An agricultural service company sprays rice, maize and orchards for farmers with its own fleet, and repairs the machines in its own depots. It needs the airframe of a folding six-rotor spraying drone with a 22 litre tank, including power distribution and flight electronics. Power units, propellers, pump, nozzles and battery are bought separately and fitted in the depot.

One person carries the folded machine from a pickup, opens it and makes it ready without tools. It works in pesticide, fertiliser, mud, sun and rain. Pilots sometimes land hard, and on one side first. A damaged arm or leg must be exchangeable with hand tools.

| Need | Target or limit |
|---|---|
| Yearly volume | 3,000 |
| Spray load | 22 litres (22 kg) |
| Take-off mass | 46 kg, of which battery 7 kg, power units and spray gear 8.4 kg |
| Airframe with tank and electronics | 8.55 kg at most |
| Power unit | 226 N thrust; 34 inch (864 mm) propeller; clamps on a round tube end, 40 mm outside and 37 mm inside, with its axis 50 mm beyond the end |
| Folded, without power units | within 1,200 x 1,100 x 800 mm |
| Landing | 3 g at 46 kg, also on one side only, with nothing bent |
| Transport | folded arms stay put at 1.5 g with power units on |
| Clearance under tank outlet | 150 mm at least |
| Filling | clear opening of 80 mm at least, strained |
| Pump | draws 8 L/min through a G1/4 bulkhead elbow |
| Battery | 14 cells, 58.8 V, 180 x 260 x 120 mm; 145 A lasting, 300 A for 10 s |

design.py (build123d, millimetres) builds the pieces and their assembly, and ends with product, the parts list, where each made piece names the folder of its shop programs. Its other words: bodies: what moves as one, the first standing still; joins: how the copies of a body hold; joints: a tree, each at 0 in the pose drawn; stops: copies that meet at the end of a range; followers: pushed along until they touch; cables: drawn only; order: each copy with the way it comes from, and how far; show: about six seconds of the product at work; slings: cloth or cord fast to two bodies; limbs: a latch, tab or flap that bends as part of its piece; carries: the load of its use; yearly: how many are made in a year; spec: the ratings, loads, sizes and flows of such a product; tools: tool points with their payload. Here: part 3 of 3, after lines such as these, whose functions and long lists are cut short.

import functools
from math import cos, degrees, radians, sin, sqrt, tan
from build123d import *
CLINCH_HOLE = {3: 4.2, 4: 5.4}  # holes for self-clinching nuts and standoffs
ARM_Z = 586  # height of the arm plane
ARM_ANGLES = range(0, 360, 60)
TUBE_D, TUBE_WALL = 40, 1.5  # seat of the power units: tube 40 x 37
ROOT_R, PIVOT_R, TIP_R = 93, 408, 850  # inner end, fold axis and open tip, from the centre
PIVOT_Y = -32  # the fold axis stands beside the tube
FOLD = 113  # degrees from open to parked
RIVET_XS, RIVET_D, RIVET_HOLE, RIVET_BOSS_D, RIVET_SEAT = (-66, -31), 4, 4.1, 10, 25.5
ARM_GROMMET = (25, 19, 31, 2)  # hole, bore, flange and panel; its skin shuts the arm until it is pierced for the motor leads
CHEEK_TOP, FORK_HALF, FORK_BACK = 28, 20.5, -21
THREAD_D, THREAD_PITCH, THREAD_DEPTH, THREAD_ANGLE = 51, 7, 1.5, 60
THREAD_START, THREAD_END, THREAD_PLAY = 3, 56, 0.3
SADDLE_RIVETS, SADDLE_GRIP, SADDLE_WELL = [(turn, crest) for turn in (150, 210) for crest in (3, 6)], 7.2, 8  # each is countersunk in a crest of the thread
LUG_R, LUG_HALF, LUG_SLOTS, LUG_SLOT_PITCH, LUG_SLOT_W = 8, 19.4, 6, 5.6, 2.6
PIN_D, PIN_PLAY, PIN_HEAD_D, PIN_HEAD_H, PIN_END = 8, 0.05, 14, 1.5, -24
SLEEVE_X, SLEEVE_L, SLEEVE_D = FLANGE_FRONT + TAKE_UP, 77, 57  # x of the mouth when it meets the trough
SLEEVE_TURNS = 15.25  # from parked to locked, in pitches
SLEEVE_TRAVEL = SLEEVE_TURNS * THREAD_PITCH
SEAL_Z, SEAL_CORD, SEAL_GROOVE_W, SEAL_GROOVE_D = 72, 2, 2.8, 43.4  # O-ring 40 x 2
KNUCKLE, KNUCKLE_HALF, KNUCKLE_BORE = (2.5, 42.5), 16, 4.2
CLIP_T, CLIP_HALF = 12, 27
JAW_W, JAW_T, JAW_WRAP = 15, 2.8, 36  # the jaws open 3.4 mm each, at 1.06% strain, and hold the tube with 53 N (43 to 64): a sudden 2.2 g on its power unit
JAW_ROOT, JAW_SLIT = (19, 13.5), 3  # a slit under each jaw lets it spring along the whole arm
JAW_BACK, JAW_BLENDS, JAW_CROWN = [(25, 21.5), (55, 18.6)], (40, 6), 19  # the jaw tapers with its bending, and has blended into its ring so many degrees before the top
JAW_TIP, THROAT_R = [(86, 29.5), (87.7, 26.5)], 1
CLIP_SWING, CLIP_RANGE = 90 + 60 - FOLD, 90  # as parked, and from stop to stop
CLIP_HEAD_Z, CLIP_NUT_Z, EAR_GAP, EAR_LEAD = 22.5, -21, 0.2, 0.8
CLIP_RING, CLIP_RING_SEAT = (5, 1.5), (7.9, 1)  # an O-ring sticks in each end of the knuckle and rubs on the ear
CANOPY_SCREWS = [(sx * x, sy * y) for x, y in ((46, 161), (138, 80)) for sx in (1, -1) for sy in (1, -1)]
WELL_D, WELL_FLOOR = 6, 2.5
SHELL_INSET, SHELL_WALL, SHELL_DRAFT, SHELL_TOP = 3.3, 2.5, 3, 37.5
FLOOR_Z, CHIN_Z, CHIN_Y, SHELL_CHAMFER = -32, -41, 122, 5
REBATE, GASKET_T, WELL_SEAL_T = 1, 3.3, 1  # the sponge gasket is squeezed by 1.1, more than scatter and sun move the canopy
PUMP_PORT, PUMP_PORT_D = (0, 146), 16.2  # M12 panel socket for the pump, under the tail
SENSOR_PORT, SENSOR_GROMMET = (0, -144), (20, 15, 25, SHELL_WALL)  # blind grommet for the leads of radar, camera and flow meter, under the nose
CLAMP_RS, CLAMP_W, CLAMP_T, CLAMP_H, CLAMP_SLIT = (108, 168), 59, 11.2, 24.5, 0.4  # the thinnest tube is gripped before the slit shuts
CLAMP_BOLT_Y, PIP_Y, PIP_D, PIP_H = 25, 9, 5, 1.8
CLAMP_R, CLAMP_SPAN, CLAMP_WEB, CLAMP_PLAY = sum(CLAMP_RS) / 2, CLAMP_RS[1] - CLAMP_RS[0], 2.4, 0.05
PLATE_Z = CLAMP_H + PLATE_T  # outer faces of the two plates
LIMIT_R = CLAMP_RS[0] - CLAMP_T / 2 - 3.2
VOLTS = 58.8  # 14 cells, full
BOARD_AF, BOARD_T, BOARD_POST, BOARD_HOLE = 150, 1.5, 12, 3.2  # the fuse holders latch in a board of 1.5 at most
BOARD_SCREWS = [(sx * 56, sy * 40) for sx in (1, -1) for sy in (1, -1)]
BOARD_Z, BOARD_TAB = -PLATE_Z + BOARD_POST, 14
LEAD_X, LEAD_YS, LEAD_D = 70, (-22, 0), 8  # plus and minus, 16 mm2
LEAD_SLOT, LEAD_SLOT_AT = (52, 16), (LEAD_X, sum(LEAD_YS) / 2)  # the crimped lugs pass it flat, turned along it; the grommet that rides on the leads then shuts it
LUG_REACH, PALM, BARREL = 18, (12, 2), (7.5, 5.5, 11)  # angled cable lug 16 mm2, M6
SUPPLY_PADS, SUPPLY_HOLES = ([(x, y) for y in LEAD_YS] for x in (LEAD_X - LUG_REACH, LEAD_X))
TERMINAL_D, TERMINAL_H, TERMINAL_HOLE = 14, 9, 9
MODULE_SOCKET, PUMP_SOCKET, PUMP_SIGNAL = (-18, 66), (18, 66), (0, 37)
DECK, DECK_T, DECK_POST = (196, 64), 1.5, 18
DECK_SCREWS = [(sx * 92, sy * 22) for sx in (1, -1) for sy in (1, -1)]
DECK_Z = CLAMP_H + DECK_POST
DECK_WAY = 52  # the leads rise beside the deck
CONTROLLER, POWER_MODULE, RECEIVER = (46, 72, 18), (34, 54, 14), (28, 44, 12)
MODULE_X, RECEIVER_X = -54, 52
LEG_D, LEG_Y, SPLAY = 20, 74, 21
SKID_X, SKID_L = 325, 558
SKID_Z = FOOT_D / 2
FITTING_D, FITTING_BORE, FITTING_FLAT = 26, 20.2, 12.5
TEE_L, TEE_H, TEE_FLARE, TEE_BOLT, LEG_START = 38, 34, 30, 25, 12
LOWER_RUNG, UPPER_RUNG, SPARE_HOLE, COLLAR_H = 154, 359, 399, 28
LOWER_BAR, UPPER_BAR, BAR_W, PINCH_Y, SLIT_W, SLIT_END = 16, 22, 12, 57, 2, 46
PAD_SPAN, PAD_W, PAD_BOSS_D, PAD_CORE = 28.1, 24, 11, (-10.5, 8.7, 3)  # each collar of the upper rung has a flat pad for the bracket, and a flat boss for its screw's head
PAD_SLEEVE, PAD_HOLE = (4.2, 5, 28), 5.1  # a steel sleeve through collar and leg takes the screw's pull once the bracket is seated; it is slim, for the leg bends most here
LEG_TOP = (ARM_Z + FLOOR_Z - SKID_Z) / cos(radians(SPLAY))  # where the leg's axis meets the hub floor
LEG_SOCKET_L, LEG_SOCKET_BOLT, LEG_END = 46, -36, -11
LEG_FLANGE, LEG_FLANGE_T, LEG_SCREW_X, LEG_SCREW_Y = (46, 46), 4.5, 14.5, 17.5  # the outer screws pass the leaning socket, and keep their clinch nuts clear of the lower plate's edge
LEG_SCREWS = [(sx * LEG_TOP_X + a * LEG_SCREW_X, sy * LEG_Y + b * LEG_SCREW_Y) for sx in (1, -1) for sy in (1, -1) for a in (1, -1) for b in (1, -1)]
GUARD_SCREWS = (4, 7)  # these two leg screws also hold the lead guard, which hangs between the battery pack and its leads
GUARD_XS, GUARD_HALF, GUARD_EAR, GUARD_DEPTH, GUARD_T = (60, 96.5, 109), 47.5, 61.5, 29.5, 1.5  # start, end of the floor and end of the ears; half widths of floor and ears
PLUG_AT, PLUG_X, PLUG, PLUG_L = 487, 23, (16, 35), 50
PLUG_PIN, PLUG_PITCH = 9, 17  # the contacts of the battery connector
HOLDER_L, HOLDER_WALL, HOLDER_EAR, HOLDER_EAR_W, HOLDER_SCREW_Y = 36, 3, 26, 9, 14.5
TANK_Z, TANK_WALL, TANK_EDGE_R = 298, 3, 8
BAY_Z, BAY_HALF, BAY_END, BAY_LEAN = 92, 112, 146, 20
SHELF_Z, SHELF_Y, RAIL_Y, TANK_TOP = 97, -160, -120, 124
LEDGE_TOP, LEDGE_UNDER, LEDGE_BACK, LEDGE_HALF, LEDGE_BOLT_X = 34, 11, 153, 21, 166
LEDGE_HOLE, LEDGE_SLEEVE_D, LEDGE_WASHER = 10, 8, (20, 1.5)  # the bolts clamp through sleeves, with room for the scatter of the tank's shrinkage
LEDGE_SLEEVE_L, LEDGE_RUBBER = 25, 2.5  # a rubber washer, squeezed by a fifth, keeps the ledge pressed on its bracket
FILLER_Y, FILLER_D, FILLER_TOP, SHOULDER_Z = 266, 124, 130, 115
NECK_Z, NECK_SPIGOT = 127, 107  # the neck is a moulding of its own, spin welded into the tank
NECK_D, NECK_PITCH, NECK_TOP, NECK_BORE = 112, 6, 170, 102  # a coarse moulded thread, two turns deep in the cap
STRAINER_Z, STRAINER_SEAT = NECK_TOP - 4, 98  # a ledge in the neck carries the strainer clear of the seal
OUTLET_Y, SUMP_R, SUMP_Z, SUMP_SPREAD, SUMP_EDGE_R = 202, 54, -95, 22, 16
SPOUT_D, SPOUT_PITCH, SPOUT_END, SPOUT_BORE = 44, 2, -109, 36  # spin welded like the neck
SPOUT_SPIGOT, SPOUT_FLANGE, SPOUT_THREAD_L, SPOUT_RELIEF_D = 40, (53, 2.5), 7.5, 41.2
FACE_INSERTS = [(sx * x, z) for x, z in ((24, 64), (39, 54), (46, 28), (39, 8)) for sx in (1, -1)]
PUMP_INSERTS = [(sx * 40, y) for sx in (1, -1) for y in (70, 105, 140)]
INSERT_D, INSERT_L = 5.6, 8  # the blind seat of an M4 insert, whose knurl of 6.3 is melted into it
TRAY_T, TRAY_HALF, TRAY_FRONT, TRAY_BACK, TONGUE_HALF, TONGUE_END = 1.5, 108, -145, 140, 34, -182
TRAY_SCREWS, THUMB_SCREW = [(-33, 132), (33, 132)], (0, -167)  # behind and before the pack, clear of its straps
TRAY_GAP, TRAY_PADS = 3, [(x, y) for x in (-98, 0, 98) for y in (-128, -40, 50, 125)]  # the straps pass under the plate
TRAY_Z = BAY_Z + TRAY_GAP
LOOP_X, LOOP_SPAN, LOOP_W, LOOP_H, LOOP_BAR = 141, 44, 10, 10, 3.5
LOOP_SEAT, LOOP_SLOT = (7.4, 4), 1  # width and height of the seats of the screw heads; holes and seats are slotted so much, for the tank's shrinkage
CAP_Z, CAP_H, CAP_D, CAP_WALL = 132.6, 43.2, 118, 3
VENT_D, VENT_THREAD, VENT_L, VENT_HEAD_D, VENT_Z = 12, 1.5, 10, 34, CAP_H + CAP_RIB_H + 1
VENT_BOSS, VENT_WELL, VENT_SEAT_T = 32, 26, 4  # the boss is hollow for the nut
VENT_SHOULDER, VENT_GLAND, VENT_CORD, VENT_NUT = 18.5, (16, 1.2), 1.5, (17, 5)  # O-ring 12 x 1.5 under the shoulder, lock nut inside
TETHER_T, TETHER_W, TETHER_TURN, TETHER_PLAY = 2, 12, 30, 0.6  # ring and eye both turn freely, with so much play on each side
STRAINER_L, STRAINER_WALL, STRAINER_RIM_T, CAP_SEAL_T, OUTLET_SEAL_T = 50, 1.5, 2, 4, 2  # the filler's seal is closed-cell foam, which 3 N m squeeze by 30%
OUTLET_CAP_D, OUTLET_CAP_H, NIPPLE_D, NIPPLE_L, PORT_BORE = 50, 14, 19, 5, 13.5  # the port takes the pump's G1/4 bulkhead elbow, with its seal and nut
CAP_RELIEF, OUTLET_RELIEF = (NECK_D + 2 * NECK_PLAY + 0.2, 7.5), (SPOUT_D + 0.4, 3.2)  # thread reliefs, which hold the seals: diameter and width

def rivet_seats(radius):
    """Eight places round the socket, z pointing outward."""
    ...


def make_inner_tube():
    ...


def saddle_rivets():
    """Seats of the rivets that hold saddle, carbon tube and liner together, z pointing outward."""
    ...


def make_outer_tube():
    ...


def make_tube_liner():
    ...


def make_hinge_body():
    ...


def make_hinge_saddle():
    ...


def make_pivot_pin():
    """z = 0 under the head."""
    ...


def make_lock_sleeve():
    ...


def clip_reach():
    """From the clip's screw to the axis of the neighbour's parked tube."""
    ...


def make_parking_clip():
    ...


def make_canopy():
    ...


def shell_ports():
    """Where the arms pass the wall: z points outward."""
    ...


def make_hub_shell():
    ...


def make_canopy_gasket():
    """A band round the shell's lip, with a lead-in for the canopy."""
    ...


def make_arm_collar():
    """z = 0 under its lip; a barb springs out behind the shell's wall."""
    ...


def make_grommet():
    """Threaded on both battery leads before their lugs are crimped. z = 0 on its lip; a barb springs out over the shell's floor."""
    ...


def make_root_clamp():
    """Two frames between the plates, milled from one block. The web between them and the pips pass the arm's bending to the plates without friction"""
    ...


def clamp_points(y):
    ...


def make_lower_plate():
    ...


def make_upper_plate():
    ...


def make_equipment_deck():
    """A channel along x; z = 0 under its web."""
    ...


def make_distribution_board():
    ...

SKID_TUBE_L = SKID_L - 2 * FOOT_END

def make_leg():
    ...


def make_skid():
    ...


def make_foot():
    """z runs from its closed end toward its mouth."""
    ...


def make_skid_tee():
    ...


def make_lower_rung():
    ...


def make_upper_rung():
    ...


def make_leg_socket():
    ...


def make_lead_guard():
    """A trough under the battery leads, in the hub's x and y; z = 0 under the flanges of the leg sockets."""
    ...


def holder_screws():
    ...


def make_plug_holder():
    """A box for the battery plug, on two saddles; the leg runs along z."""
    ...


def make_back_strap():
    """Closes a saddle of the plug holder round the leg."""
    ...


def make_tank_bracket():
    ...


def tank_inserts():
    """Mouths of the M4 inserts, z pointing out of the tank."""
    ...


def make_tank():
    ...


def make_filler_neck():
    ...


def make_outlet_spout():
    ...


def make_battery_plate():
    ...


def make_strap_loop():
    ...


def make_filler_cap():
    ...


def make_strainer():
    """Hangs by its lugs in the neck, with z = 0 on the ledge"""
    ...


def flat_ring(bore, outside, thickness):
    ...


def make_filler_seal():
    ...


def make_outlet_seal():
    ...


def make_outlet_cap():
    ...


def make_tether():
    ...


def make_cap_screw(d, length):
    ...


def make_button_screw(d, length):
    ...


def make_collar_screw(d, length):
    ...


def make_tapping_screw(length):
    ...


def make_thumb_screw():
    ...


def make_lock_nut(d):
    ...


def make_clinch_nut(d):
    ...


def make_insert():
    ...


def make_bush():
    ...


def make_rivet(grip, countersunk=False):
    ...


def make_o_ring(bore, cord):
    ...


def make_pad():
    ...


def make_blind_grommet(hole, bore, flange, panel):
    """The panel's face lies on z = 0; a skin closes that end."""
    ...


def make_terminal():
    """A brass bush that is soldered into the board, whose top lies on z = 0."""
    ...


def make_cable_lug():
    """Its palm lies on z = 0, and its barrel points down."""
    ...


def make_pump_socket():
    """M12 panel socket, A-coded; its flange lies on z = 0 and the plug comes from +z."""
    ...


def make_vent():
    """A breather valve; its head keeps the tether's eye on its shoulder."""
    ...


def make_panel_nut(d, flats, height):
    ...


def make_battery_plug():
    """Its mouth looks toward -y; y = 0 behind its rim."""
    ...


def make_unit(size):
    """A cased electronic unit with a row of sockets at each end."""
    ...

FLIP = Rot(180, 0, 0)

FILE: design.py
OUTBOARD, INBOARD = Rot(0, 90, 0), Rot(0, -90, 0)  # z along +x and -x
HUB, TANK = Pos(0, 0, ARM_Z), Pos(0, 0, TANK_Z)
ARMS = [HUB * Rot(0, 0, angle) for angle in ARM_ANGLES]
HINGES = [arm * Pos(PIVOT_R, 0, 0) for arm in ARMS]
PIVOTS = [hinge * Pos(0, PIVOT_Y, 0) for hinge in HINGES]
BOOMS = [pivot * Rot(0, 0, -FOLD) * Pos(0, -PIVOT_Y, 0) for pivot in PIVOTS]
SLEEVES = [boom * Plane.YZ.offset(SLEEVE_X + SLEEVE_TRAVEL).location * Rot(0, 0, 360 * (SLEEVE_X + SLEEVE_TRAVEL - THREAD_START) / THREAD_PITCH) for boom in BOOMS]
CLIPS = [hinge * Pos(*KNUCKLE) * Rot(0, 0, CLIP_SWING) for hinge in HINGES]
LADDERS = [Rot(0, 0, turn) * Pos(SKID_X, 0, SKID_Z) * Rot(0, -SPLAY, 0) for turn in (0, 180)]
LEGS = [ladder * Pos(0, y, 0) for ladder in LADDERS for y in (-LEG_Y, LEG_Y)]
BRACKETS = [TANK * Rot(0, 0, turn) * Pos(LEDGE_BOLT_X, y, LEDGE_TOP) for turn in (0, 180) for y in (-LEG_Y, LEG_Y)]
HOLDER = LEGS[0] * Pos(0, 0, PLUG_AT)
CAP = TANK * Pos(0, FILLER_Y, CAP_Z)
OUTLET = TANK * Pos(0, OUTLET_Y, SPOUT_END - 0.85 * OUTLET_SEAL_T)  # its seal is squeezed
CROSS_BOLTS = [leg * Pos(0, 0, z) for leg in LEGS for z in (0, TEE_BOLT, LEG_TOP + LEG_SOCKET_BOLT)]
PINCH_BOLTS = [ladder * Pos(0, y, z) for ladder in LADDERS for z in (LOWER_RUNG, UPPER_RUNG) for y in (-PINCH_Y, PINCH_Y)]
UNITS_Z, BOARD_TOP = DECK_Z + DECK_T, BOARD_Z + BOARD_T
PUMP_OUTLET = HUB * Pos(*PUMP_PORT, CHIN_Z) * FLIP

if __name__ == "__main__":
    inner_tube, outer_tube, hinge_body, saddle, pin = make_inner_tube(), make_outer_tube(), make_hinge_body(), make_hinge_saddle(), make_pivot_pin()
    sleeve, clip, collar, clamp = make_lock_sleeve(), make_parking_clip(), make_arm_collar(), make_root_clamp()
    leg, skid, foot, tee, leg_socket = make_leg(), make_skid(), make_foot(), make_skid_tee(), make_leg_socket()
    lower_rung, upper_rung, bracket, back_strap, loop = make_lower_rung(), make_upper_rung(), make_tank_bracket(), make_back_strap(), make_strap_loop()
    liner, bush, terminal, lug = make_tube_liner(), make_bush(), make_terminal(), make_cable_lug()
    rivet, saddle_rivet, insert, tapping = make_rivet(RIVET_SEAT - TUBE_D / 2 + TUBE_WALL), make_rivet(SADDLE_GRIP, countersunk=True), make_insert(), make_tapping_screw(22)
    seal, clip_ring, arm_grommet = make_o_ring(TUBE_D - 0.3, SEAL_CORD), make_o_ring(*CLIP_RING), make_blind_grommet(*ARM_GROMMET)
    cap = {size: make_cap_screw(*size) for size in ((3, 4), (3, 8), (4, 10), (4, 50), (4, 55), (5, 35))}
    button = {size: make_button_screw(*size) for size in ((3, 6), (3, 18), (3, 30), (4, 10), (6, 10))}
    collared = {size: make_collar_screw(*size) for size in ((4, 16), (4, 35), (5, 10))}
    nut, clinch = {d: make_lock_nut(d) for d in (3, 4)}, {d: make_clinch_nut(d) for d in (3, 4)}
    well_seal, spacer, pad = flat_ring(2.8, 5.5, WELL_SEAL_T), flat_ring(4.2, 8, TRAY_GAP), make_pad()
    tank_sleeve, wide_washer, tank_rubber = flat_ring(5.2, LEDGE_SLEEVE_D, LEDGE_SLEEVE_L), flat_ring(5.3, *LEDGE_WASHER), flat_ring(LEDGE_SLEEVE_D, LEDGE_WASHER[0], LEDGE_RUBBER)
    pad_sleeve, board_post, deck_post = flat_ring(*PAD_SLEEVE), flat_ring(3, CLINCH_HOLE[3], BOARD_POST), flat_ring(3, CLINCH_HOLE[3], DECK_POST)
    assembly = Compound(children=[
        HUB * make_hub_shell(),  # Hub shell-1
        HUB * make_canopy(),  # Canopy-1
        HUB * make_canopy_gasket(),  # Canopy gasket-1
        *[HUB * Pos(x, y, PLATE_Z + WELL_FLOOR + 0.8 * WELL_SEAL_T) * cap[3, 8] for x, y in CANOPY_SCREWS],  # Canopy screw
        *[HUB * Pos(x, y, PLATE_Z + WELL_FLOOR) * well_seal for x, y in CANOPY_SCREWS],  # Well seal
        *[HUB * Pos(x, y, CLAMP_H) * FLIP * clinch[3] for x, y in CANOPY_SCREWS],  # Canopy nut
        HUB * Pos(0, 0, -PLATE_Z) * make_lower_plate(),  # Lower plate-1
        HUB * Pos(0, 0, CLAMP_H) * make_upper_plate(),  # Upper plate-1
        *[arm * Pos(CLAMP_R, 0, 0) * clamp for arm in ARMS],  # Root clamp
        *[HUB * Pos(p.X, p.Y, PLATE_Z) * cap[4, 55] for p in clamp_points(CLAMP_BOLT_Y)],  # Clamp bolt
        *[HUB * Pos(p.X, p.Y, -PLATE_Z) * FLIP * clinch[4] for p in clamp_points(CLAMP_BOLT_Y)],  # Clamp nut
        *[HUB * port * collar for port in shell_ports()],  # Arm collar
        HUB * Pos(*LEAD_SLOT_AT, FLOOR_Z) * make_grommet(),  # Grommet-1
        HUB * Pos(*SENSOR_PORT, CHIN_Z) * FLIP * make_blind_grommet(*SENSOR_GROMMET),  # Sensor grommet-1
        PUMP_OUTLET * make_pump_socket(),  # Pump socket-1
        PUMP_OUTLET * Pos(0, 0, -SHELL_WALL) * make_panel_nut(16, 19, 3),  # Pump socket nut-1
        *[HUB * Pos(x, y, -PLATE_Z) * board_post for x, y in BOARD_SCREWS],  # Board standoff
        HUB * Pos(0, 0, BOARD_Z) * make_distribution_board(),  # Distribution board-1
        *[HUB * Pos(x, y, BOARD_TOP) * button[3, 6] for x, y in BOARD_SCREWS],  # Board screw
        *[HUB * Pos(x, y, BOARD_TOP) * terminal for x, y in SUPPLY_PADS],  # Supply terminal
        *[HUB * Pos(x, y, BOARD_TOP + TERMINAL_H) * lug for x, y in SUPPLY_PADS],  # Cable lug
        *[HUB * Pos(x, y, BOARD_TOP + TERMINAL_H + PALM[1]) * button[6, 10] for x, y in SUPPLY_PADS],  # Terminal screw
        *[HUB * Pos(x, y, CLAMP_H) * deck_post for x, y in DECK_SCREWS],  # Deck standoff
        HUB * Pos(0, 0, DECK_Z) * make_equipment_deck(),  # Equipment deck-1
        *[HUB * Pos(x, y, UNITS_Z) * button[3, 6] for x, y in DECK_SCREWS],  # Deck screw
        HUB * Pos(0, 0, UNITS_Z) * make_unit(CONTROLLER),  # Flight controller-1
        HUB * Pos(MODULE_X, 0, UNITS_Z) * make_unit(POWER_MODULE),  # Power module-1
        HUB * Pos(RECEIVER_X, 0, UNITS_Z) * make_unit(RECEIVER),  # Receiver-1
        *[hinge * inner_tube for hinge in HINGES],  # Inner tube
        *[arm * Pos(LIMIT_R, 0, TUBE_D / 2) * cap[3, 4] for arm in ARMS],  # Limit screw
        *[arm * Pos(LIMIT_R, 0, TUBE_D / 2 - TUBE_WALL) * FLIP * clinch[3] for arm in ARMS],  # Limit nut
        *[hinge * hinge_body for hinge in HINGES],  # Hinge body
        *[hinge * OUTBOARD * arm_grommet for hinge in HINGES],  # Arm grommet
        *[hinge * seat * rivet for hinge in HINGES for seat in rivet_seats(RIVET_SEAT)],  # Rivet
        *[pivot * Pos(0, 0, CHEEK_TOP) * pin for pivot in PIVOTS],  # Pivot pin
        *[pivot * turn * Pos(0, 0, LUG_HALF) * bush for pivot in PIVOTS for turn in (Pos(), FLIP)],  # Pivot bush
        *[pivot * Pos(0, 0, PIN_END) * FLIP * collared[5, 10] for pivot in PIVOTS],  # Pivot screw
        *[boom * saddle for boom in BOOMS],  # Hinge saddle
        *[boom * outer_tube for boom in BOOMS],  # Outer tube
        *[boom * liner for boom in BOOMS],  # Tube liner
        *[boom * seat * saddle_rivet for boom in BOOMS for seat in saddle_rivets()],  # Saddle rivet
        *[place * sleeve for place in SLEEVES],  # Lock sleeve
        *[place * Pos(0, 0, SEAL_Z) * seal for place in SLEEVES],  # Sleeve seal
        *[place * clip for place in CLIPS],  # Parking clip
        *[place * Pos(0, 0, CLIP_HEAD_Z) * cap[4, 50] for place in CLIPS],  # Clip screw
        *[place * Pos(0, 0, CLIP_NUT_Z) * FLIP * nut[4] for place in CLIPS],  # Clip nut
        *[place * turn * Pos(0, 0, KNUCKLE_HALF + (EAR_GAP - CLIP_RING_SEAT[1]) / 2) * clip_ring for turn in (Pos(), FLIP) for place in CLIPS],  # Clip ring
        *[place * Pos(0, 0, LEG_TOP) * leg_socket for place in LEGS],  # Leg socket
        *[HUB * Pos(x, y, FLOOR_Z - LEG_FLANGE_T - GUARD_T * (n in GUARD_SCREWS)) * FLIP * collared[4, 16] for n, (x, y) in enumerate(LEG_SCREWS, 1)],  # Leg socket screw
        *[HUB * Pos(x, y, -CLAMP_H) * clinch[4] for x, y in LEG_SCREWS],  # Leg socket nut
        HUB * Pos(0, 0, FLOOR_Z - LEG_FLANGE_T) * make_lead_guard(),  # Lead guard-1
        *[place * Pos(0, 0, LEG_START) * leg for place in LEGS],  # Leg
        *[place * tee for place in LEGS],  # Skid tee
        *[ladder * Rot(90, 0, 0) * Pos(0, 0, -SKID_TUBE_L / 2) * skid for ladder in LADDERS],  # Skid
        *[ladder * Rot(turn, 0, 0) * Pos(0, 0, -SKID_L / 2) * foot for ladder in LADDERS for turn in (-90, 90)],  # Foot
        *[ladder * Pos(0, 0, LOWER_RUNG) * lower_rung for ladder in LADDERS],  # Lower rung
        *[ladder * Pos(0, 0, UPPER_RUNG) * upper_rung for ladder in LADDERS],  # Upper rung
        *[place * OUTBOARD * Pos(0, 0, FITTING_FLAT) * button[3, 30] for place in CROSS_BOLTS],  # Cross bolt
        *[place * INBOARD * Pos(0, 0, FITTING_FLAT) * nut[3] for place in CROSS_BOLTS],  # Cross nut
        *[place * OUTBOARD * Pos(0, 0, BAR_W / 2) * button[3, 18] for place in PINCH_BOLTS],  # Pinch screw
        *[place * INBOARD * Pos(0, 0, BAR_W / 2) * nut[3] for place in PINCH_BOLTS],  # Pinch nut
        *[place * bracket for place in BRACKETS],  # Tank bracket
        *[place * Pos(-PAD_SPAN / 2, 0, UPPER_RUNG) * OUTBOARD * pad_sleeve for place in LEGS],  # Bracket sleeve
        *[place * Pos(PAD_SPAN / 2, 0, UPPER_RUNG) * OUTBOARD * collared[4, 35] for place in LEGS],  # Bracket screw
        HOLDER * make_plug_holder(),  # Plug holder-1
        *[HOLDER * Pos(0, 0, z) * back_strap for z in (HOLDER_EAR, -HOLDER_EAR)],  # Back strap
        *[HOLDER * Pos(LEG_D / 2 + 0.5 + HOLDER_WALL, y, z) * OUTBOARD * tapping for y, z in holder_screws()],  # Holder screw
        HOLDER * Pos(PLUG_X, -HOLDER_L / 2, 0) * make_battery_plug(),  # Battery plug-1
        TANK * make_tank(),  # Tank-1
        *[place * Pos(0, 0, -LEDGE_SLEEVE_L) * FLIP * wide_washer for place in BRACKETS],  # Tank washer
        *[place * Pos(0, 0, -LEDGE_SLEEVE_L) * tank_rubber for place in BRACKETS],  # Tank rubber
        *[place * FLIP * tank_sleeve for place in BRACKETS],  # Tank sleeve
        *[place * Pos(0, 0, -LEDGE_SLEEVE_L - LEDGE_WASHER[1]) * FLIP * cap[5, 35] for place in BRACKETS],  # Tank bolt
        *[TANK * mouth * insert for mouth in tank_inserts()],  # Tank insert
        TANK * Pos(0, 0, TRAY_Z) * make_battery_plate(),  # Battery plate-1
        *[TANK * Pos(x, y, TRAY_Z) * pad for x, y in TRAY_PADS],  # Plate pad
        *[TANK * Pos(x, y, BAY_Z) * spacer for x, y in (*TRAY_SCREWS, THUMB_SCREW)],  # Plate spacer
        *[TANK * Pos(x, y, TRAY_Z + TRAY_T) * button[4, 10] for x, y in TRAY_SCREWS],  # Plate screw
        TANK * Pos(*THUMB_SCREW, TRAY_Z + TRAY_T) * make_thumb_screw(),  # Thumb screw-1
        *[TANK * Pos(x, 0, TANK_TOP) * loop for x in (LOOP_X, -LOOP_X)],  # Strap loop
        *[TANK * Pos(x, y, TANK_TOP + LOOP_SEAT[1]) * cap[4, 10] for x in (LOOP_X, -LOOP_X) for y in (LOOP_SPAN / 2, -LOOP_SPAN / 2)],  # Loop screw
        TANK * Pos(0, FILLER_Y, NECK_Z) * make_filler_neck(),  # Filler neck-1
        TANK * Pos(0, FILLER_Y, STRAINER_Z) * make_strainer(),  # Strainer-1
        CAP * make_filler_cap(),  # Filler cap-1
        CAP * Pos(0, 0, CAP_H - CAP_WALL - CAP_SEAL_T) * make_filler_seal(),  # Filler seal-1
        CAP * Pos(0, 0, VENT_Z) * make_vent(),  # Vent-1
        CAP * Pos(0, 0, VENT_Z - VENT_GLAND[1] / 2) * make_o_ring(VENT_D, VENT_CORD),  # Vent seal-1
        CAP * Pos(0, 0, VENT_Z - VENT_SEAT_T) * make_panel_nut(VENT_D, *VENT_NUT),  # Vent nut-1
        TANK * Pos(0, FILLER_Y, FILLER_TOP) * Rot(0, 0, TETHER_TURN) * make_tether(),  # Tether-1
        TANK * Pos(0, OUTLET_Y, SUMP_Z) * make_outlet_spout(),  # Outlet spout-1
        OUTLET * make_outlet_cap(),  # Outlet cap-1
        OUTLET * make_outlet_seal(),  # Outlet seal-1
    ])


# ---------------------------------------------------------------- product


def at(place, x=0, y=0, z=0):
    return [round(v, 3) for v in (place * Pos(x, y, z)).position]


def way(place, x=0, y=0, z=0):
    return [round(v, 5) for v in (place * Pos(x, y, z)).position - place.position]


def copies(name, *numbers):
    """Copy names: of the given numbers, or of a range."""
    return [f"{name}-{n}" for group in numbers for n in ([group] if isinstance(group, int) else group)]


def every(name, count):
    return copies(name, range(1, count + 1))


def made(name, material, finish, **more):
    return {name: {"folder": name.lower().replace(" ", "_"), "material": material, "finish": finish, **more}}


def bought(name, what, finish="blackened steel", **more):
    return {name: {"bought": what, "finish": finish, **more}}


def thread(male, d, pitch, start, end):
    return {"male": male, "d": d, "pitch": pitch, "from": start, "to": end}


def put(names, direction=None, travel=60, **more):
    return {"put": [names] if isinstance(names, str) else names, **({"from": direction, "travel": travel} if direction else {}), **more}


NYLON, BLACK, WHITE, ANODISED, RUBBER, BRIGHT = "PA6-GF30", "#2b2b2d plastic", "#eeeeec plastic", "#232325 anodised", "black rubber", "stainless steel"
ABOVE, BELOW = [0, 0, 1], [0, 0, -1]
SIX = range(1, 7)
next_arm = lambda k: k % 6 + 1  # the arm whose tube parks in clip k
last_arm = lambda k: (k - 2) % 6 + 1  # the arm whose clip holds tube k
saddle_rivets_of = lambda k: copies("Saddle rivet", range(4 * k - 3, 4 * k + 1))

pieces = {
    **made("Hub shell", NYLON, BLACK),
    **made("Canopy", "ASA", "#ffc526 plastic"),
    **made("Canopy gasket", "foam", RUBBER),  # closed-cell silicone sponge
    **made("Lower plate", "aluminium 6061-T6", ANODISED),
    **made("Upper plate", "aluminium 6061-T6", ANODISED),
    **made("Equipment deck", "aluminium 5052-H32", ANODISED),
    **made("Root clamp", "aluminium 6061-T6", "aluminium"),
    **made("Arm collar", "rubber EPDM", RUBBER),
    **made("Grommet", "rubber EPDM", RUBBER),
    **made("Distribution board", "FR4", "black"),
    **made("Inner tube", "aluminium 6061-T6", ANODISED),
    **made("Hinge body", NYLON, BLACK),
    **made("Hinge saddle", NYLON, BLACK),
    **made("Tube liner", NYLON, BLACK),
    **made("Pivot pin", "aluminium 7075-T6", "#f0cc28 anodised"),
    **made("Lock sleeve", NYLON, BLACK),
    **made("Parking clip", NYLON, BLACK),
    **made("Leg socket", NYLON, BLACK),
    **made("Lead guard", NYLON, BLACK),
    **made("Leg", "aluminium 7075-T6", ANODISED),
    **made("Skid", "aluminium 7075-T6", ANODISED),
    **made("Skid tee", NYLON, BLACK),
    **made("Foot", "rubber EPDM", RUBBER),
    **made("Lower rung", NYLON, BLACK),
    **made("Upper rung", NYLON, BLACK),
    **made("Tank bracket", "aluminium 6061-T6", ANODISED),
    **made("Plug holder", NYLON, BLACK),
    **made("Back strap", NYLON, BLACK),
    **made("Tank", "HDPE", WHITE),
    **made("Outlet spout", "HDPE", WHITE, set=True, threads=[thread(True, SPOUT_D, SPOUT_PITCH, [0, 0, SPOUT_END - SUMP_Z], [0, 0, SPOUT_END - SUMP_Z + SPOUT_THREAD_L])]),
    **made("Filler neck", "HDPE", WHITE, set=True),
    **made("Battery plate", "aluminium 6061-T6", ANODISED),
    **made("Strap loop", NYLON, BLACK),
    **made("Strainer", "PP", "white plastic"),
    **made("Filler cap", "PP", BLACK),
    **made("Filler seal", "foam", RUBBER),  # closed-cell fluororubber
    **made("Tether", "rubber EPDM", RUBBER),
    **made("Outlet cap", "PP", BLACK, threads=[thread(False, SPOUT_D, SPOUT_PITCH, [0, 0, OUTLET_CAP_H - 3.5], [0, 0, OUTLET_RELIEF[1]])]),
    **made("Outlet seal", "rubber FKM", RUBBER),
    **bought("Outer tube", "carbon fibre tube 40 x 37 x 439, 3K twill, ground, cut and drilled to order", "#353537 plastic", material="carbon fibre", grams=123),
    **bought("Rivet", "blind rivet 4 x 12, dome, aluminium, grip 6.5 to 8.5", ANODISED, material="aluminium AlMg3.5", grams=0.8, set=True),
    **bought("Saddle rivet", "blind rivet 4 x 12, countersunk, black stainless, grip 6.5 to 8.5", material="stainless steel", grams=1.1, set=True),
    **bought("Sleeve seal", "ORING 40x2", RUBBER, material="rubber FKM"),
    **bought("Well seal", "sealing washer 2.8 x 5.5 x 1", RUBBER, material="rubber EPDM", grams=0.02),
    **bought("Arm grommet", "rubber grommet, blind, for a 25 mm hole, 25 x 19, 2 mm panel", RUBBER, material="rubber EPDM", grams=3.3),
    **bought("Sensor grommet", "rubber grommet, blind, for a 20 mm hole, 20 x 15, 2.5 mm panel", RUBBER, material="rubber EPDM", grams=2.2),
    **bought("Pump socket", "circular connector M12 A, 4 pins, panel, front mount, 250 V, 4 A", "nickel", material="brass", grams=21, threads=[thread(True, 16, 1.5, [0, 0, 0], [0, 0, -15])]),
    **bought("Pump socket nut", "panel nut M16 x 1.5, 19 across flats", "nickel", material="brass", grams=2.8, threads=[thread(False, 16, 1.5, [0, 0, 0], [0, 0, -3])]),
    **bought("Supply terminal", "solder-in power terminal M6, 14 x 9, tinned brass, 160 A, 300 A for 10 s", "tin", material="brass", grams=10.5, threads=[thread(False, 6, 1, [0, 0, TERMINAL_H], [0, 0, -BOARD_T - 1])]),
    **bought("Cable lug", "bare ring terminal 16 mm2, M6, angled 90 degrees", "tin", material="copper", grams=8),
    **bought("Vent", "mushroom breather valve M12 x 1.5, lets 10 L/min of air in at 5 mbar", BLACK, material="PP", grams=4, threads=[thread(True, VENT_D, VENT_THREAD, [0, 0, 0], [0, 0, -VENT_L])]),
    **bought("Vent seal", f"ORING {VENT_D}x{VENT_CORD}", RUBBER, material="rubber FKM"),
    **bought("Vent nut", "plastic lock nut M12 x 1.5, 17 across flats", BLACK, material="PP", grams=0.7, threads=[thread(False, VENT_D, VENT_THREAD, [0, 0, 0], [0, 0, -VENT_NUT[1]])]),
    **bought("Battery plug", "anti-spark battery plug, two 9 mm contacts, 100 V, 160 A, 300 A for 10 s", "#e8c51c plastic", material="PA6", grams=45),
    **bought("Flight controller", "agricultural flight controller with IMU and barometer, 5 V 3 W", "dark grey paint", material="aluminium", grams=87),
    **bought("Power module", "power module, 12 to 100 V in, 5 V 5 A out, fused", BLACK, material="aluminium", grams=41),
    **bought("Receiver", "2.4 GHz radio receiver, S.Bus, 5 V 0.5 W", BLACK, material="ABS", grams=16),
    **bought("Thumb screw", "knurled thumb screw M4 x 10, with collar, head 16 x 9.5", material="stainless steel", grams=8, threads=[thread(True, 4, 0.7, [0, 0, 0], [0, 0, -10])]),
    **bought("Plate pad", f"FOOT 10x{TRAY_GAP}", RUBBER),
    **bought("Plate spacer", f"aluminium spacer M4, 4.2 x 8 x {TRAY_GAP}", "aluminium", material="aluminium", grams=0.3),
    **bought("Tank washer", "mudguard washer M5, 20 x 1.5", BRIGHT, material="stainless steel", grams=3.5),
    **bought("Tank sleeve", "stainless spacer M5, 5.2 x 8 x 25", BRIGHT, material="stainless steel", grams=5.7),
    **bought("Bracket sleeve", "stainless spacer M4, 4.2 x 5 x 28, hard drawn", BRIGHT, material="stainless steel", grams=1.3),
    **bought("Tank rubber", "rubber washer 8 x 20 x 2.5, 70 Shore A", RUBBER, material="rubber EPDM", grams=0.8),
    **bought("Pivot bush", "flanged plain bush 8 x 10 x 10, flange 15, plastic", "dark grey plastic", material="filled pa6 with solid lubricant", grams=0.55),
    **bought("Clip ring", "ORING {}x{}".format(*CLIP_RING), RUBBER, material="rubber EPDM"),
    **bought("Tank insert", "heat-set insert M4 x 8, knurl 6.3, for a 5.6 hole, nickel-plated brass", "nickel", material="brass", grams=1.1, threads=[thread(False, 4, 0.7, [0, 0, 0], [0, 0, -INSERT_L])]),
    **bought("Canopy nut", "CLINCH M3", BRIGHT),
    **bought("Limit nut", "CLINCH M3", BRIGHT),
    **bought("Clamp nut", "CLINCH M4", BRIGHT),
    **bought("Leg socket nut", "CLINCH M4", BRIGHT),

    **bought("Board standoff", f"STANDOFF M3x{BOARD_POST}", BRIGHT),
    **bought("Deck standoff", f"STANDOFF M3x{DECK_POST}", BRIGHT),
    **bought("Clip nut", "ISO10511 M4", BRIGHT),
    **bought("Cross nut", "ISO10511 M3", BRIGHT),
    **bought("Pinch nut", "ISO10511 M3", BRIGHT),
    **bought("Canopy screw", "ISO4762 M3x8"),
    **bought("Limit screw", "ISO4762 M3x4", BRIGHT),
    **bought("Clamp bolt", "ISO4762 M4x55", BRIGHT),
    **bought("Clip screw", "ISO4762 M4x50"),
    **bought("Leg socket screw", "button head screw with collar, ISO 7380-2 M4 x 16", BRIGHT, material="stainless steel", grams=2, threads=[thread(True, 4, 0.7, [0, 0, 0], [0, 0, -16])]),
    **bought("Loop screw", "ISO4762 M4x10"),
    **bought("Tank bolt", "ISO4762 M5x35", BRIGHT),
    **bought("Board screw", "ISO7380 M3x6", BRIGHT),
    **bought("Deck screw", "ISO7380 M3x6", BRIGHT),
    **bought("Pinch screw", "ISO7380 M3x18", BRIGHT),
    **bought("Cross bolt", "ISO7380 M3x30", BRIGHT),
    **bought("Plate screw", "ISO7380 M4x10"),
    **bought("Bracket screw", "button head screw with collar, ISO 7380-2 M4 x 35", BRIGHT, material="stainless steel", grams=3.5, threads=[thread(True, 4, 0.7, [0, 0, 0], [0, 0, -35])]),
    **bought("Pivot screw", "button head screw with collar, ISO 7380-2 M5 x 10", BRIGHT, material="stainless steel", grams=2.6, threads=[thread(True, 5, 0.8, [0, 0, 0], [0, 0, -10])]),
    **bought("Terminal screw", "ISO7380 M6x10", BRIGHT),
    **bought("Holder screw", "TAPPING 2.9x22", BRIGHT),
}

all_six = lambda joint, value: {f"{joint} {k}": value for k in SIX}
LOCKED = 360 * SLEEVE_TURNS
UNCLIPPED = 30  # a parked tube overhangs its neighbour's hinge: it swings out so far before that arm opens

bodies = {"frame": ["Hub shell-1"], "filler cap": ["Filler cap-1", "Filler seal-1", "Vent-1", "Vent seal-1", "Vent nut-1"]}
joints, stops, limbs, followers = [], [], [], []
for k, pivot, boom, place in zip(SIX, PIVOTS, BOOMS, CLIPS):
    bodies[f"outer arm {k}"] = [f"Hinge saddle-{k}", f"Outer tube-{k}", f"Tube liner-{k}", *saddle_rivets_of(k), *copies("Pivot bush", 2 * k - 1, 2 * k)]
    bodies[f"sleeve {k}"] = [f"Lock sleeve-{k}", f"Sleeve seal-{k}"]
    bodies[f"clip {k}"] = [f"Parking clip-{k}", f"Clip screw-{k}", f"Clip nut-{k}"]
    joints += [
        {"name": f"fold {k}", "type": "hinge", "on": "frame", "moves": f"outer arm {k}", "at": at(pivot), "axis": ABOVE, "range": [0, FOLD],
         "after": {f"fold {next_arm(k)}": UNCLIPPED}, "holds_by": [f"Parking clip-{last_arm(k)}", f"Outer tube-{k}"]},
        {"name": f"lock {k}", "type": "screw", "on": f"outer arm {k}", "moves": f"sleeve {k}", "at": at(boom), "axis": way(boom, x=-1), "pitch": THREAD_PITCH,
         "range": [0, LOCKED], "after": all_six("fold", FOLD), "comes_out": True, "holds_by": [f"Sleeve seal-{k}", f"Outer tube-{k}"]},
        {"name": f"clip swing {k}", "type": "hinge", "on": "frame", "moves": f"clip {k}", "at": at(place), "axis": ABOVE, "range": [-CLIP_SWING, CLIP_RANGE - CLIP_SWING],
         "after": all_six("fold", FOLD), "holds_by": [f"Clip ring-{k}", f"Parking clip-{k}"]},
    ]
    stops += [
        {"joint": f"fold {k}", "at": FOLD, "between": [f"Tube liner-{k}", f"Hinge body-{k}"]},
        {"joint": f"fold {k}", "at": 0, "between": [f"Outer tube-{k}", f"Parking clip-{last_arm(k)}"]},
        {"joint": f"clip swing {k}", "at": -CLIP_SWING, "between": [f"Parking clip-{k}", f"Hinge body-{k}"]},
        {"joint": f"clip swing {k}", "at": CLIP_RANGE - CLIP_SWING, "between": [f"Parking clip-{k}", f"Hinge body-{k}"]},
    ]
    for name, side in (("upper", 1), ("lower", -1)):  # a jaw bends from the end of its slit to its throat
        middle = (TUBE_D + JAW_T) / 2
        x, z = clip_reach() - middle * sin(radians(JAW_CROWN)), middle * cos(radians(JAW_CROWN))
        low, high = sorted((side * JAW_ROOT[1], side * (CLIP_HALF + 8)))
        limbs.append({"name": f"{name} jaw {k}", "of": f"Parking clip-{k}", "box": [[x, -JAW_W, low], [JAW_TIP[1][0] + 5, JAW_W, high]],
                      "at": at(place, x, 0, side * z), "axis": way(place, y=-side), "range": [0, 11]})
        followers.append({"joint": f"{name} jaw {k}", "between": [f"{name} jaw {k}", f"Outer tube-{next_arm(k)}"], "toward": -1})
joints.append({"name": "filler", "type": "screw", "on": "frame", "moves": "filler cap", "at": at(CAP), "axis": ABOVE, "pitch": NECK_PITCH, "range": [0, 3 * 360], "comes_out": True})

inserts = tank_inserts()
nose_inserts = range(len(PUMP_INSERTS) + 1, len(PUMP_INSERTS) + len(FACE_INSERTS) + 1)
joins = [
    *[[name, "Lower plate-1", "press"] for name in every("Clamp nut", 24) + every("Leg socket nut", 16) + every("Board standoff", 4)],
    *[[name, "Upper plate-1", "press"] for name in every("Canopy nut", 8) + every("Deck standoff", 4)],
    *[[name, "Equipment deck-1", "glue"] for name in ("Flight controller-1", "Power module-1", "Receiver-1")],  # on double-sided foam tape
    *[[name, "Tank-1", "press"] for name in every("Tank insert", len(inserts))],  # melted in with a hot tip
    *[[f"Root clamp-{k}", f"Inner tube-{k}", "clamp"] for k in SIX],
    *[[f"Limit nut-{k}", f"Inner tube-{k}", "press"] for k in SIX],
    *[[name, "Distribution board-1", "solder"] for name in every("Supply terminal", 2)],
    *[[f"Pivot bush-{n}", f"Hinge saddle-{(n + 1) // 2}", "press"] for n in range(1, 13)],
    *[[f"Arm collar-{k}", "Hub shell-1", "press"] for k in SIX],  # and kept by its barb
    ["Grommet-1", "Hub shell-1", "press"],  # and kept by its barb
    *[[f"Hinge body-{k}", f"Inner tube-{k}", "glue"] for k in SIX],
    *[[f"{name}-{k}", f"Outer tube-{k}", "glue"] for name in ("Hinge saddle", "Tube liner") for k in SIX],  # and riveted
    *[[f"Foot-{n}", f"Skid-{(n + 1) // 2}", "press"] for n in range(1, 5)],
    *[[f"{rung} rung-{(n + 1) // 2}", f"Leg-{n}", "clamp"] for rung in ("Lower", "Upper") for n in range(1, 5)],
    *[[name, "Battery plate-1", "glue"] for name in every("Plate pad", len(TRAY_PADS))],
    ["Canopy gasket-1", "Hub shell-1", "glue"],  # with silicone adhesive, so that the canopy does not roll it off
    ["Plug holder-1", "Leg-1", "clamp"],
    ["Battery plug-1", "Plug holder-1", "glue"],  # plug, holder, leads, grommet and lugs are one spare part
    ["Filler neck-1", "Tank-1", "weld"],  # spin welded, like the spout
    ["Outlet spout-1", "Tank-1", "weld"],
    ["Strainer-1", "Filler neck-1", "rests"],
    ["Filler seal-1", "Filler cap-1", "press"],
]

# Screws without a lock nut go into their metal threads with medium threadlocker; the clamp bolts take 1.2 N m, the terminal screws 4
order = [
    put("Hub shell-1"),
    put(["Sensor grommet-1", "Pump socket-1"], BELOW, 25), put("Pump socket nut-1", ABOVE, 25),
    *[put(f"Arm collar-{k}", way(arm, x=1), 20) for k, arm in zip(SIX, ARMS)],
    {"group": "lower plate", "steps": [put("Lower plate-1"), put(every("Clamp nut", 24) + every("Board standoff", 4), BELOW, 20), put(every("Leg socket nut", 16), ABOVE, 10)]},
    put("@lower plate", ABOVE, 80),
    put(every("Leg socket", 4), BELOW, 30),
    put([name for n, name in enumerate(every("Leg socket screw", 16), 1) if n not in GUARD_SCREWS], BELOW, 20),  # two wait for the lead guard
    put(every("Root clamp", 6), ABOVE, 70),
]
for k, hinge in zip(SIX, HINGES):
    order += [
        {"group": f"inner arm {k}", "steps": [
            put(f"Hinge body-{k}"),
            put(f"Arm grommet-{k}", way(hinge, x=1), 80), put(f"Clip ring-{k}", ABOVE, 15), put(f"Clip ring-{k + 6}", BELOW, 15),
            put(f"Inner tube-{k}", way(hinge, x=-1), 80),
            put(f"Limit nut-{k}", path=[[0, 0, -5], way(hinge, x=-25)]),
            *[put(copies("Rivet", 8 * k - 7 + n, 8 * k - 6 + n), way(hinge * seat, z=1), 20) for n, seat in list(enumerate(rivet_seats(0)))[::2]]]},
        put(f"@inner arm {k}", way(hinge, x=1), 110),
    ]
order += [
    {"group": "upper plate", "steps": [put("Upper plate-1"), put(every("Canopy nut", 8) + every("Deck standoff", 4), BELOW, 20)]},
    put("@upper plate", ABOVE, 30),
    put(every("Limit screw", 6), ABOVE, 20),
    put(every("Clamp bolt", 24), ABOVE, 60),
    {"group": "board", "steps": [put("Distribution board-1"), put(every("Supply terminal", 2), ABOVE, 15)]},
    put("@board", ABOVE, 70),
    put(every("Board screw", 4), ABOVE, 20),
]
for side, ladder in enumerate(LADDERS):
    a, b = 2 * side + 1, 2 * side + 2
    up, out, inward = way(ladder, z=1), way(ladder, x=1), way(ladder, x=-1)
    tee_bolts, socket_bolts, pinch = (3 * a - 2, 3 * a - 1, 3 * b - 2, 3 * b - 1), (3 * a, 3 * b), range(4 * side + 1, 4 * side + 5)
    order += [
        {"group": f"ladder {side + 1}", "steps": [
            put(f"Skid-{side + 1}"),
            put(f"Skid tee-{a}", way(ladder, y=-1), 230), put(f"Skid tee-{b}", way(ladder, y=1), 230),
            put(f"Foot-{a}", way(ladder, y=-1), 70), put(f"Foot-{b}", way(ladder, y=1), 70),
            put(copies("Leg", a, b), up, 30),
            put(copies("Cross bolt", tee_bolts), out, 35), put(copies("Cross nut", tee_bolts), inward, 10),
            put(f"Lower rung-{side + 1}", up, 440), put(f"Upper rung-{side + 1}", up, 230),
            put(copies("Pinch screw", pinch), out, 25), put(copies("Pinch nut", pinch), inward, 12),
            put(copies("Bracket sleeve", a, b), out, 35), put(copies("Tank bracket", a, b), inward, 20), put(copies("Bracket screw", a, b), out, 40)]},
        put(f"@ladder {side + 1}", way(ladder, z=-1), 50),
        put(copies("Cross bolt", socket_bolts), out, 35), put(copies("Cross nut", socket_bolts), inward, 10),
    ]
order += [
    {"group": "tank", "steps": [
        put("Tank-1"), put("Filler neck-1", ABOVE, 20), put("Outlet spout-1", BELOW, 20),
        put(every("Tank insert", len(PUMP_INSERTS)), BELOW, 15),
        put(copies("Tank insert", nose_inserts), way(inserts[len(PUMP_INSERTS)], z=1), 15),
        put(copies("Tank insert", range(nose_inserts.stop, len(inserts) + 1)), ABOVE, 15),
        put(every("Plate spacer", 3), ABOVE, 40),
        {"group": "battery plate", "steps": [put("Battery plate-1"), put(every("Plate pad", len(TRAY_PADS)), BELOW, 10)]},
        put("@battery plate", ABOVE, 60),
        put([*every("Strap loop", 2), "Strainer-1"], ABOVE, 60),
        put([*every("Plate screw", 2), "Thumb screw-1", *every("Loop screw", 4)], ABOVE, 20),
        {"group": "outlet cap", "steps": [put("Outlet cap-1"), put("Outlet seal-1", ABOVE, 20)]},
        put("@outlet cap", BELOW, 20),
        {"group": "filler cap", "steps": [put("Filler cap-1"), put("Vent seal-1", ABOVE, 15), put("Vent-1", ABOVE, 25), put(["Vent nut-1", "Filler seal-1"], BELOW, 50)]},
        put("@filler cap", ABOVE, 50, lead=NECK_PITCH, at=at(CAP)),
        put("Tether-1", in_place="threaded")]},  # its ring is stretched over cap and bead, and its eye over the vent's head
    put("@tank", BELOW, 160),
]
for n in range(1, 5):
    order += [
        {"group": f"tank bolt {n}", "steps": [put(f"Tank bolt-{n}"), *[put(f"Tank {name}-{n}", ABOVE, 40) for name in ("washer", "sleeve", "rubber")]]},
        put(f"@tank bolt {n}", BELOW, 45),
    ]
# The harness comes ready crimped. Each lug goes up through the slot on its lead and is turned onto its terminal; then the grommet is pushed home, and the holder clamped on
for n, shift in ((2, 0), (1, 12)):
    order.append(put(f"Cable lug-{n}", turn={"at": at(HUB, *SUPPLY_HOLES[n - 1]), "axis": ABOVE, "angle": 90}, path=[[0, shift, 0.5], [0, 0, -50]]))
order += [
    put(every("Terminal screw", 2), ABOVE, 20),
    put("Grommet-1", BELOW, 20),
    {"group": "battery plug", "steps": [put("Plug holder-1"), put("Battery plug-1", [0, -1, 0], 60)]},
    put("@battery plug", way(HOLDER, x=1), 30),
    put(every("Back strap", 2), way(HOLDER, x=-1), 20),
    put(every("Holder screw", 4), way(HOLDER, x=1), 25),
    put("Lead guard-1", BELOW, 40),
    *[put(f"Leg socket screw-{n}", path=[[0, 0, -45], [0, y, 0]]) for n, y in zip(GUARD_SCREWS, (250, -250))],  # over the tank, from tail and nose
]
for k, place in zip(SIX, CLIPS):
    order += [
        put(f"Parking clip-{k}", way(place, x=1), 30),
        put(f"Clip nut-{k}", BELOW, 15), put(f"Clip screw-{k}", ABOVE, 55),
    ]
for k, boom in zip(SIX, BOOMS):
    order += [
        {"group": f"sleeve {k}", "steps": [put(f"Lock sleeve-{k}"), put(f"Sleeve seal-{k}", way(boom, x=1), 15)]},
        {"group": f"lined tube {k}", "steps": [put(f"Outer tube-{k}"), put(f"Tube liner-{k}", way(boom, x=-1), 60)]},
        {"group": f"outer arm {k}", "steps": [
            put(f"Hinge saddle-{k}"), put(f"Pivot bush-{2 * k - 1}", ABOVE, 15), put(f"Pivot bush-{2 * k}", BELOW, 15),
            put(f"@lined tube {k}", way(boom, y=1), 40),
            *[put(name, way(boom * seat, z=1), 20) for name, seat in zip(saddle_rivets_of(k), saddle_rivets())],
            put(f"@sleeve {k}", way(boom, x=1), 340)]},
        put(f"@outer arm {k}", way(boom, y=1), 50),
        put(f"Pivot pin-{k}", ABOVE, 60), put(f"Pivot screw-{k}", BELOW, 20),
    ]
order += [
    put("Equipment deck-1", ABOVE, 20), put(every("Deck screw", 4), ABOVE, 15),
    put(["Flight controller-1", "Power module-1", "Receiver-1"], ABOVE, 30),
    put("Canopy gasket-1", ABOVE, 20), put("Canopy-1", ABOVE, 80),
]
for n in range(1, 9):  # each seal grips its screw
    order += [{"group": f"canopy screw {n}", "steps": [put(f"Canopy screw-{n}"), put(f"Well seal-{n}", BELOW, 15)]}, put(f"@canopy screw {n}", ABOVE, 50)]


def lead(d, colour, *points):
    return {"d": d, "finish": f"{colour} rubber", "through": [["frame", point, direction] for point, direction in points]}


# Supply: a 14-cell pack (58.8 V full; 120 A in hover, 145 A when spent, 300 A for 10 s at most) plugs into the battery plug; pulling it is the hard stop.
# 58.8 V rail: plug (160 A, 300 A peak) -> two 16 mm2 silicone leads, 0.2 m long -> bolted lugs -> distribution board (4 oz, for 150 A without end and the peak for 10 s) -> six XT60 motor sockets (20 A in hover, 50 A peak).
# Branches, each behind an 80 V blade fuse that breaks 1,000 A: pump (3 A, fused at 4 A) -> M12 socket under the tail; power module (0.5 A, fused at 3 A; it bears 100 V, and the surge diode clamps at 97).
# The motor sockets have no fuse, as on any such aircraft. The pack, with its own protection, the power units and the pump are the buyer's.
# 5 V rail: power module (5 A) -> flight controller -> receiver. The radio disarms the motors and the pump through the controller.
# Signals: controller -> ten-way lead -> board -> one header beside each motor socket, and one for the pump. The motor leads come with the power units, and pass the arm grommets.
# The pump's socket carries plus, minus, throttle and the dry-tank signal; the pump's own driver stands still without throttle pulses.
cables = []
for (x, y), colour, z in zip(SUPPLY_HOLES, ("red", "black"), (PLUG_PITCH / 2, -PLUG_PITCH / 2)):
    cables.append(lead(LEAD_D, colour, (at(HOLDER, PLUG_X, PLUG_L - HOLDER_L / 2, z), [0, 1, 0]), (at(HOLDER, PLUG_X - 28, LEG_Y + y + 5, 20 + z), way(HOLDER, -0.7, 0, 0.7)),
                       (at(HUB, x + 25, y, FLOOR_Z - 27), [-0.98, 0, 0.18]), (at(HUB, x, y, FLOOR_Z - 2), ABOVE), (at(HUB, x, y, BOARD_TOP + TERMINAL_H - BARREL[2] - 5), ABOVE)))
for (x, y), d, colour, pin in (((PUMP_SOCKET[0] + 2.5, PUMP_SOCKET[1]), 2, "red", (2, -2)), ((PUMP_SOCKET[0] - 2.5, PUMP_SOCKET[1]), 2, "black", (-2, -2)), (PUMP_SIGNAL, 2.5, "white", (-2, 2))):
    cables.append(lead(d, colour, (at(HUB, x, y, BOARD_TOP + 10), ABOVE), (at(HUB, x / 2, 92, 12), [0, 1, 0]), (at(HUB, PUMP_PORT[0] + pin[0], PUMP_PORT[1] + pin[1], CHIN_Z + 19), BELOW)))
for dx, colour in ((2.5, "red"), (-2.5, "black")):
    x, y = MODULE_SOCKET
    cables.append(lead(2, colour, (at(HUB, x + dx, y, BOARD_TOP + 10), ABOVE), (at(HUB, x + dx - 14, DECK_WAY, DECK_Z - 3), ABOVE),
                       (at(HUB, MODULE_X + dx, POWER_MODULE[1] / 2 - 1.5, UNITS_Z + 7), [0, -1, 0])))
cables += [
    lead(3, "grey", (at(HUB, 0, 0, BOARD_TOP + 9), ABOVE), (at(HUB, 0, -DECK_WAY / 2, 15), [0, -1, 0]), (at(HUB, 0, -DECK_WAY, DECK_Z - 3), ABOVE), (at(HUB, 0, 1.5 - CONTROLLER[1] / 2, UNITS_Z + 10), [0, 1, 0])),
    lead(3, "black", (at(HUB, MODULE_X, 1.5 - POWER_MODULE[1] / 2, UNITS_Z + 7), [0, -1, 0]), (at(HUB, -33, -56, UNITS_Z + 8), [1, 0, 0]), (at(HUB, -13, 1.5 - CONTROLLER[1] / 2, UNITS_Z + 9), [0, 1, 0])),
    lead(2.5, "white", (at(HUB, RECEIVER_X, 1.5 - RECEIVER[1] / 2, UNITS_Z + 6), [0, -1, 0]), (at(HUB, 32, -54, UNITS_Z + 8), [-1, 0, 0]), (at(HUB, 13, 1.5 - CONTROLLER[1] / 2, UNITS_Z + 9), [0, 1, 0])),
]

product = {
    "name": "Six-arm folding spray drone airframe, 22 litres",
    "yearly": 3000,
    "pieces": pieces,
    "bodies": bodies,
    "joins": joins,
    "joints": joints,
    "stops": stops,
    "limbs": limbs,
    "followers": followers,
    "slings": [["Tether-1", "frame", "filler cap"]],
    "cables": cables,
    "order": order,
    "show": [
        {"move": all_six("fold", FOLD), "seconds": 1.5},
        {"move": {**all_six("lock", LOCKED), **all_six("clip swing", -CLIP_SWING)}, "seconds": 1.5},
        {"move": {"filler": 720}, "seconds": 0.6},
        {"move": {"filler": 0}, "seconds": 0.6},
        {"move": {**all_six("lock", 0), **all_six("clip swing", 0)}, "seconds": 1.2},
        {"move": all_six("fold", 0), "seconds": 1.5},
    ],
    "tools": [{"on": "Tank-1", "at": at(TANK), "payload_kg": 22}],
    "carries": [{"on": ["Tank-1"], "newtons": 216}, {"on": ["Battery plate-1"], "newtons": 70}],
    "spec": {
        "grams": 8550,
        "volts": VOLTS,
        "flows": [{"of": "water", "bar": 0.03, "in": at(TANK, 0, FILLER_Y, NECK_TOP - 5), "out": at(OUTLET, z=-NIPPLE_L), "bore": 10}],
    },
}
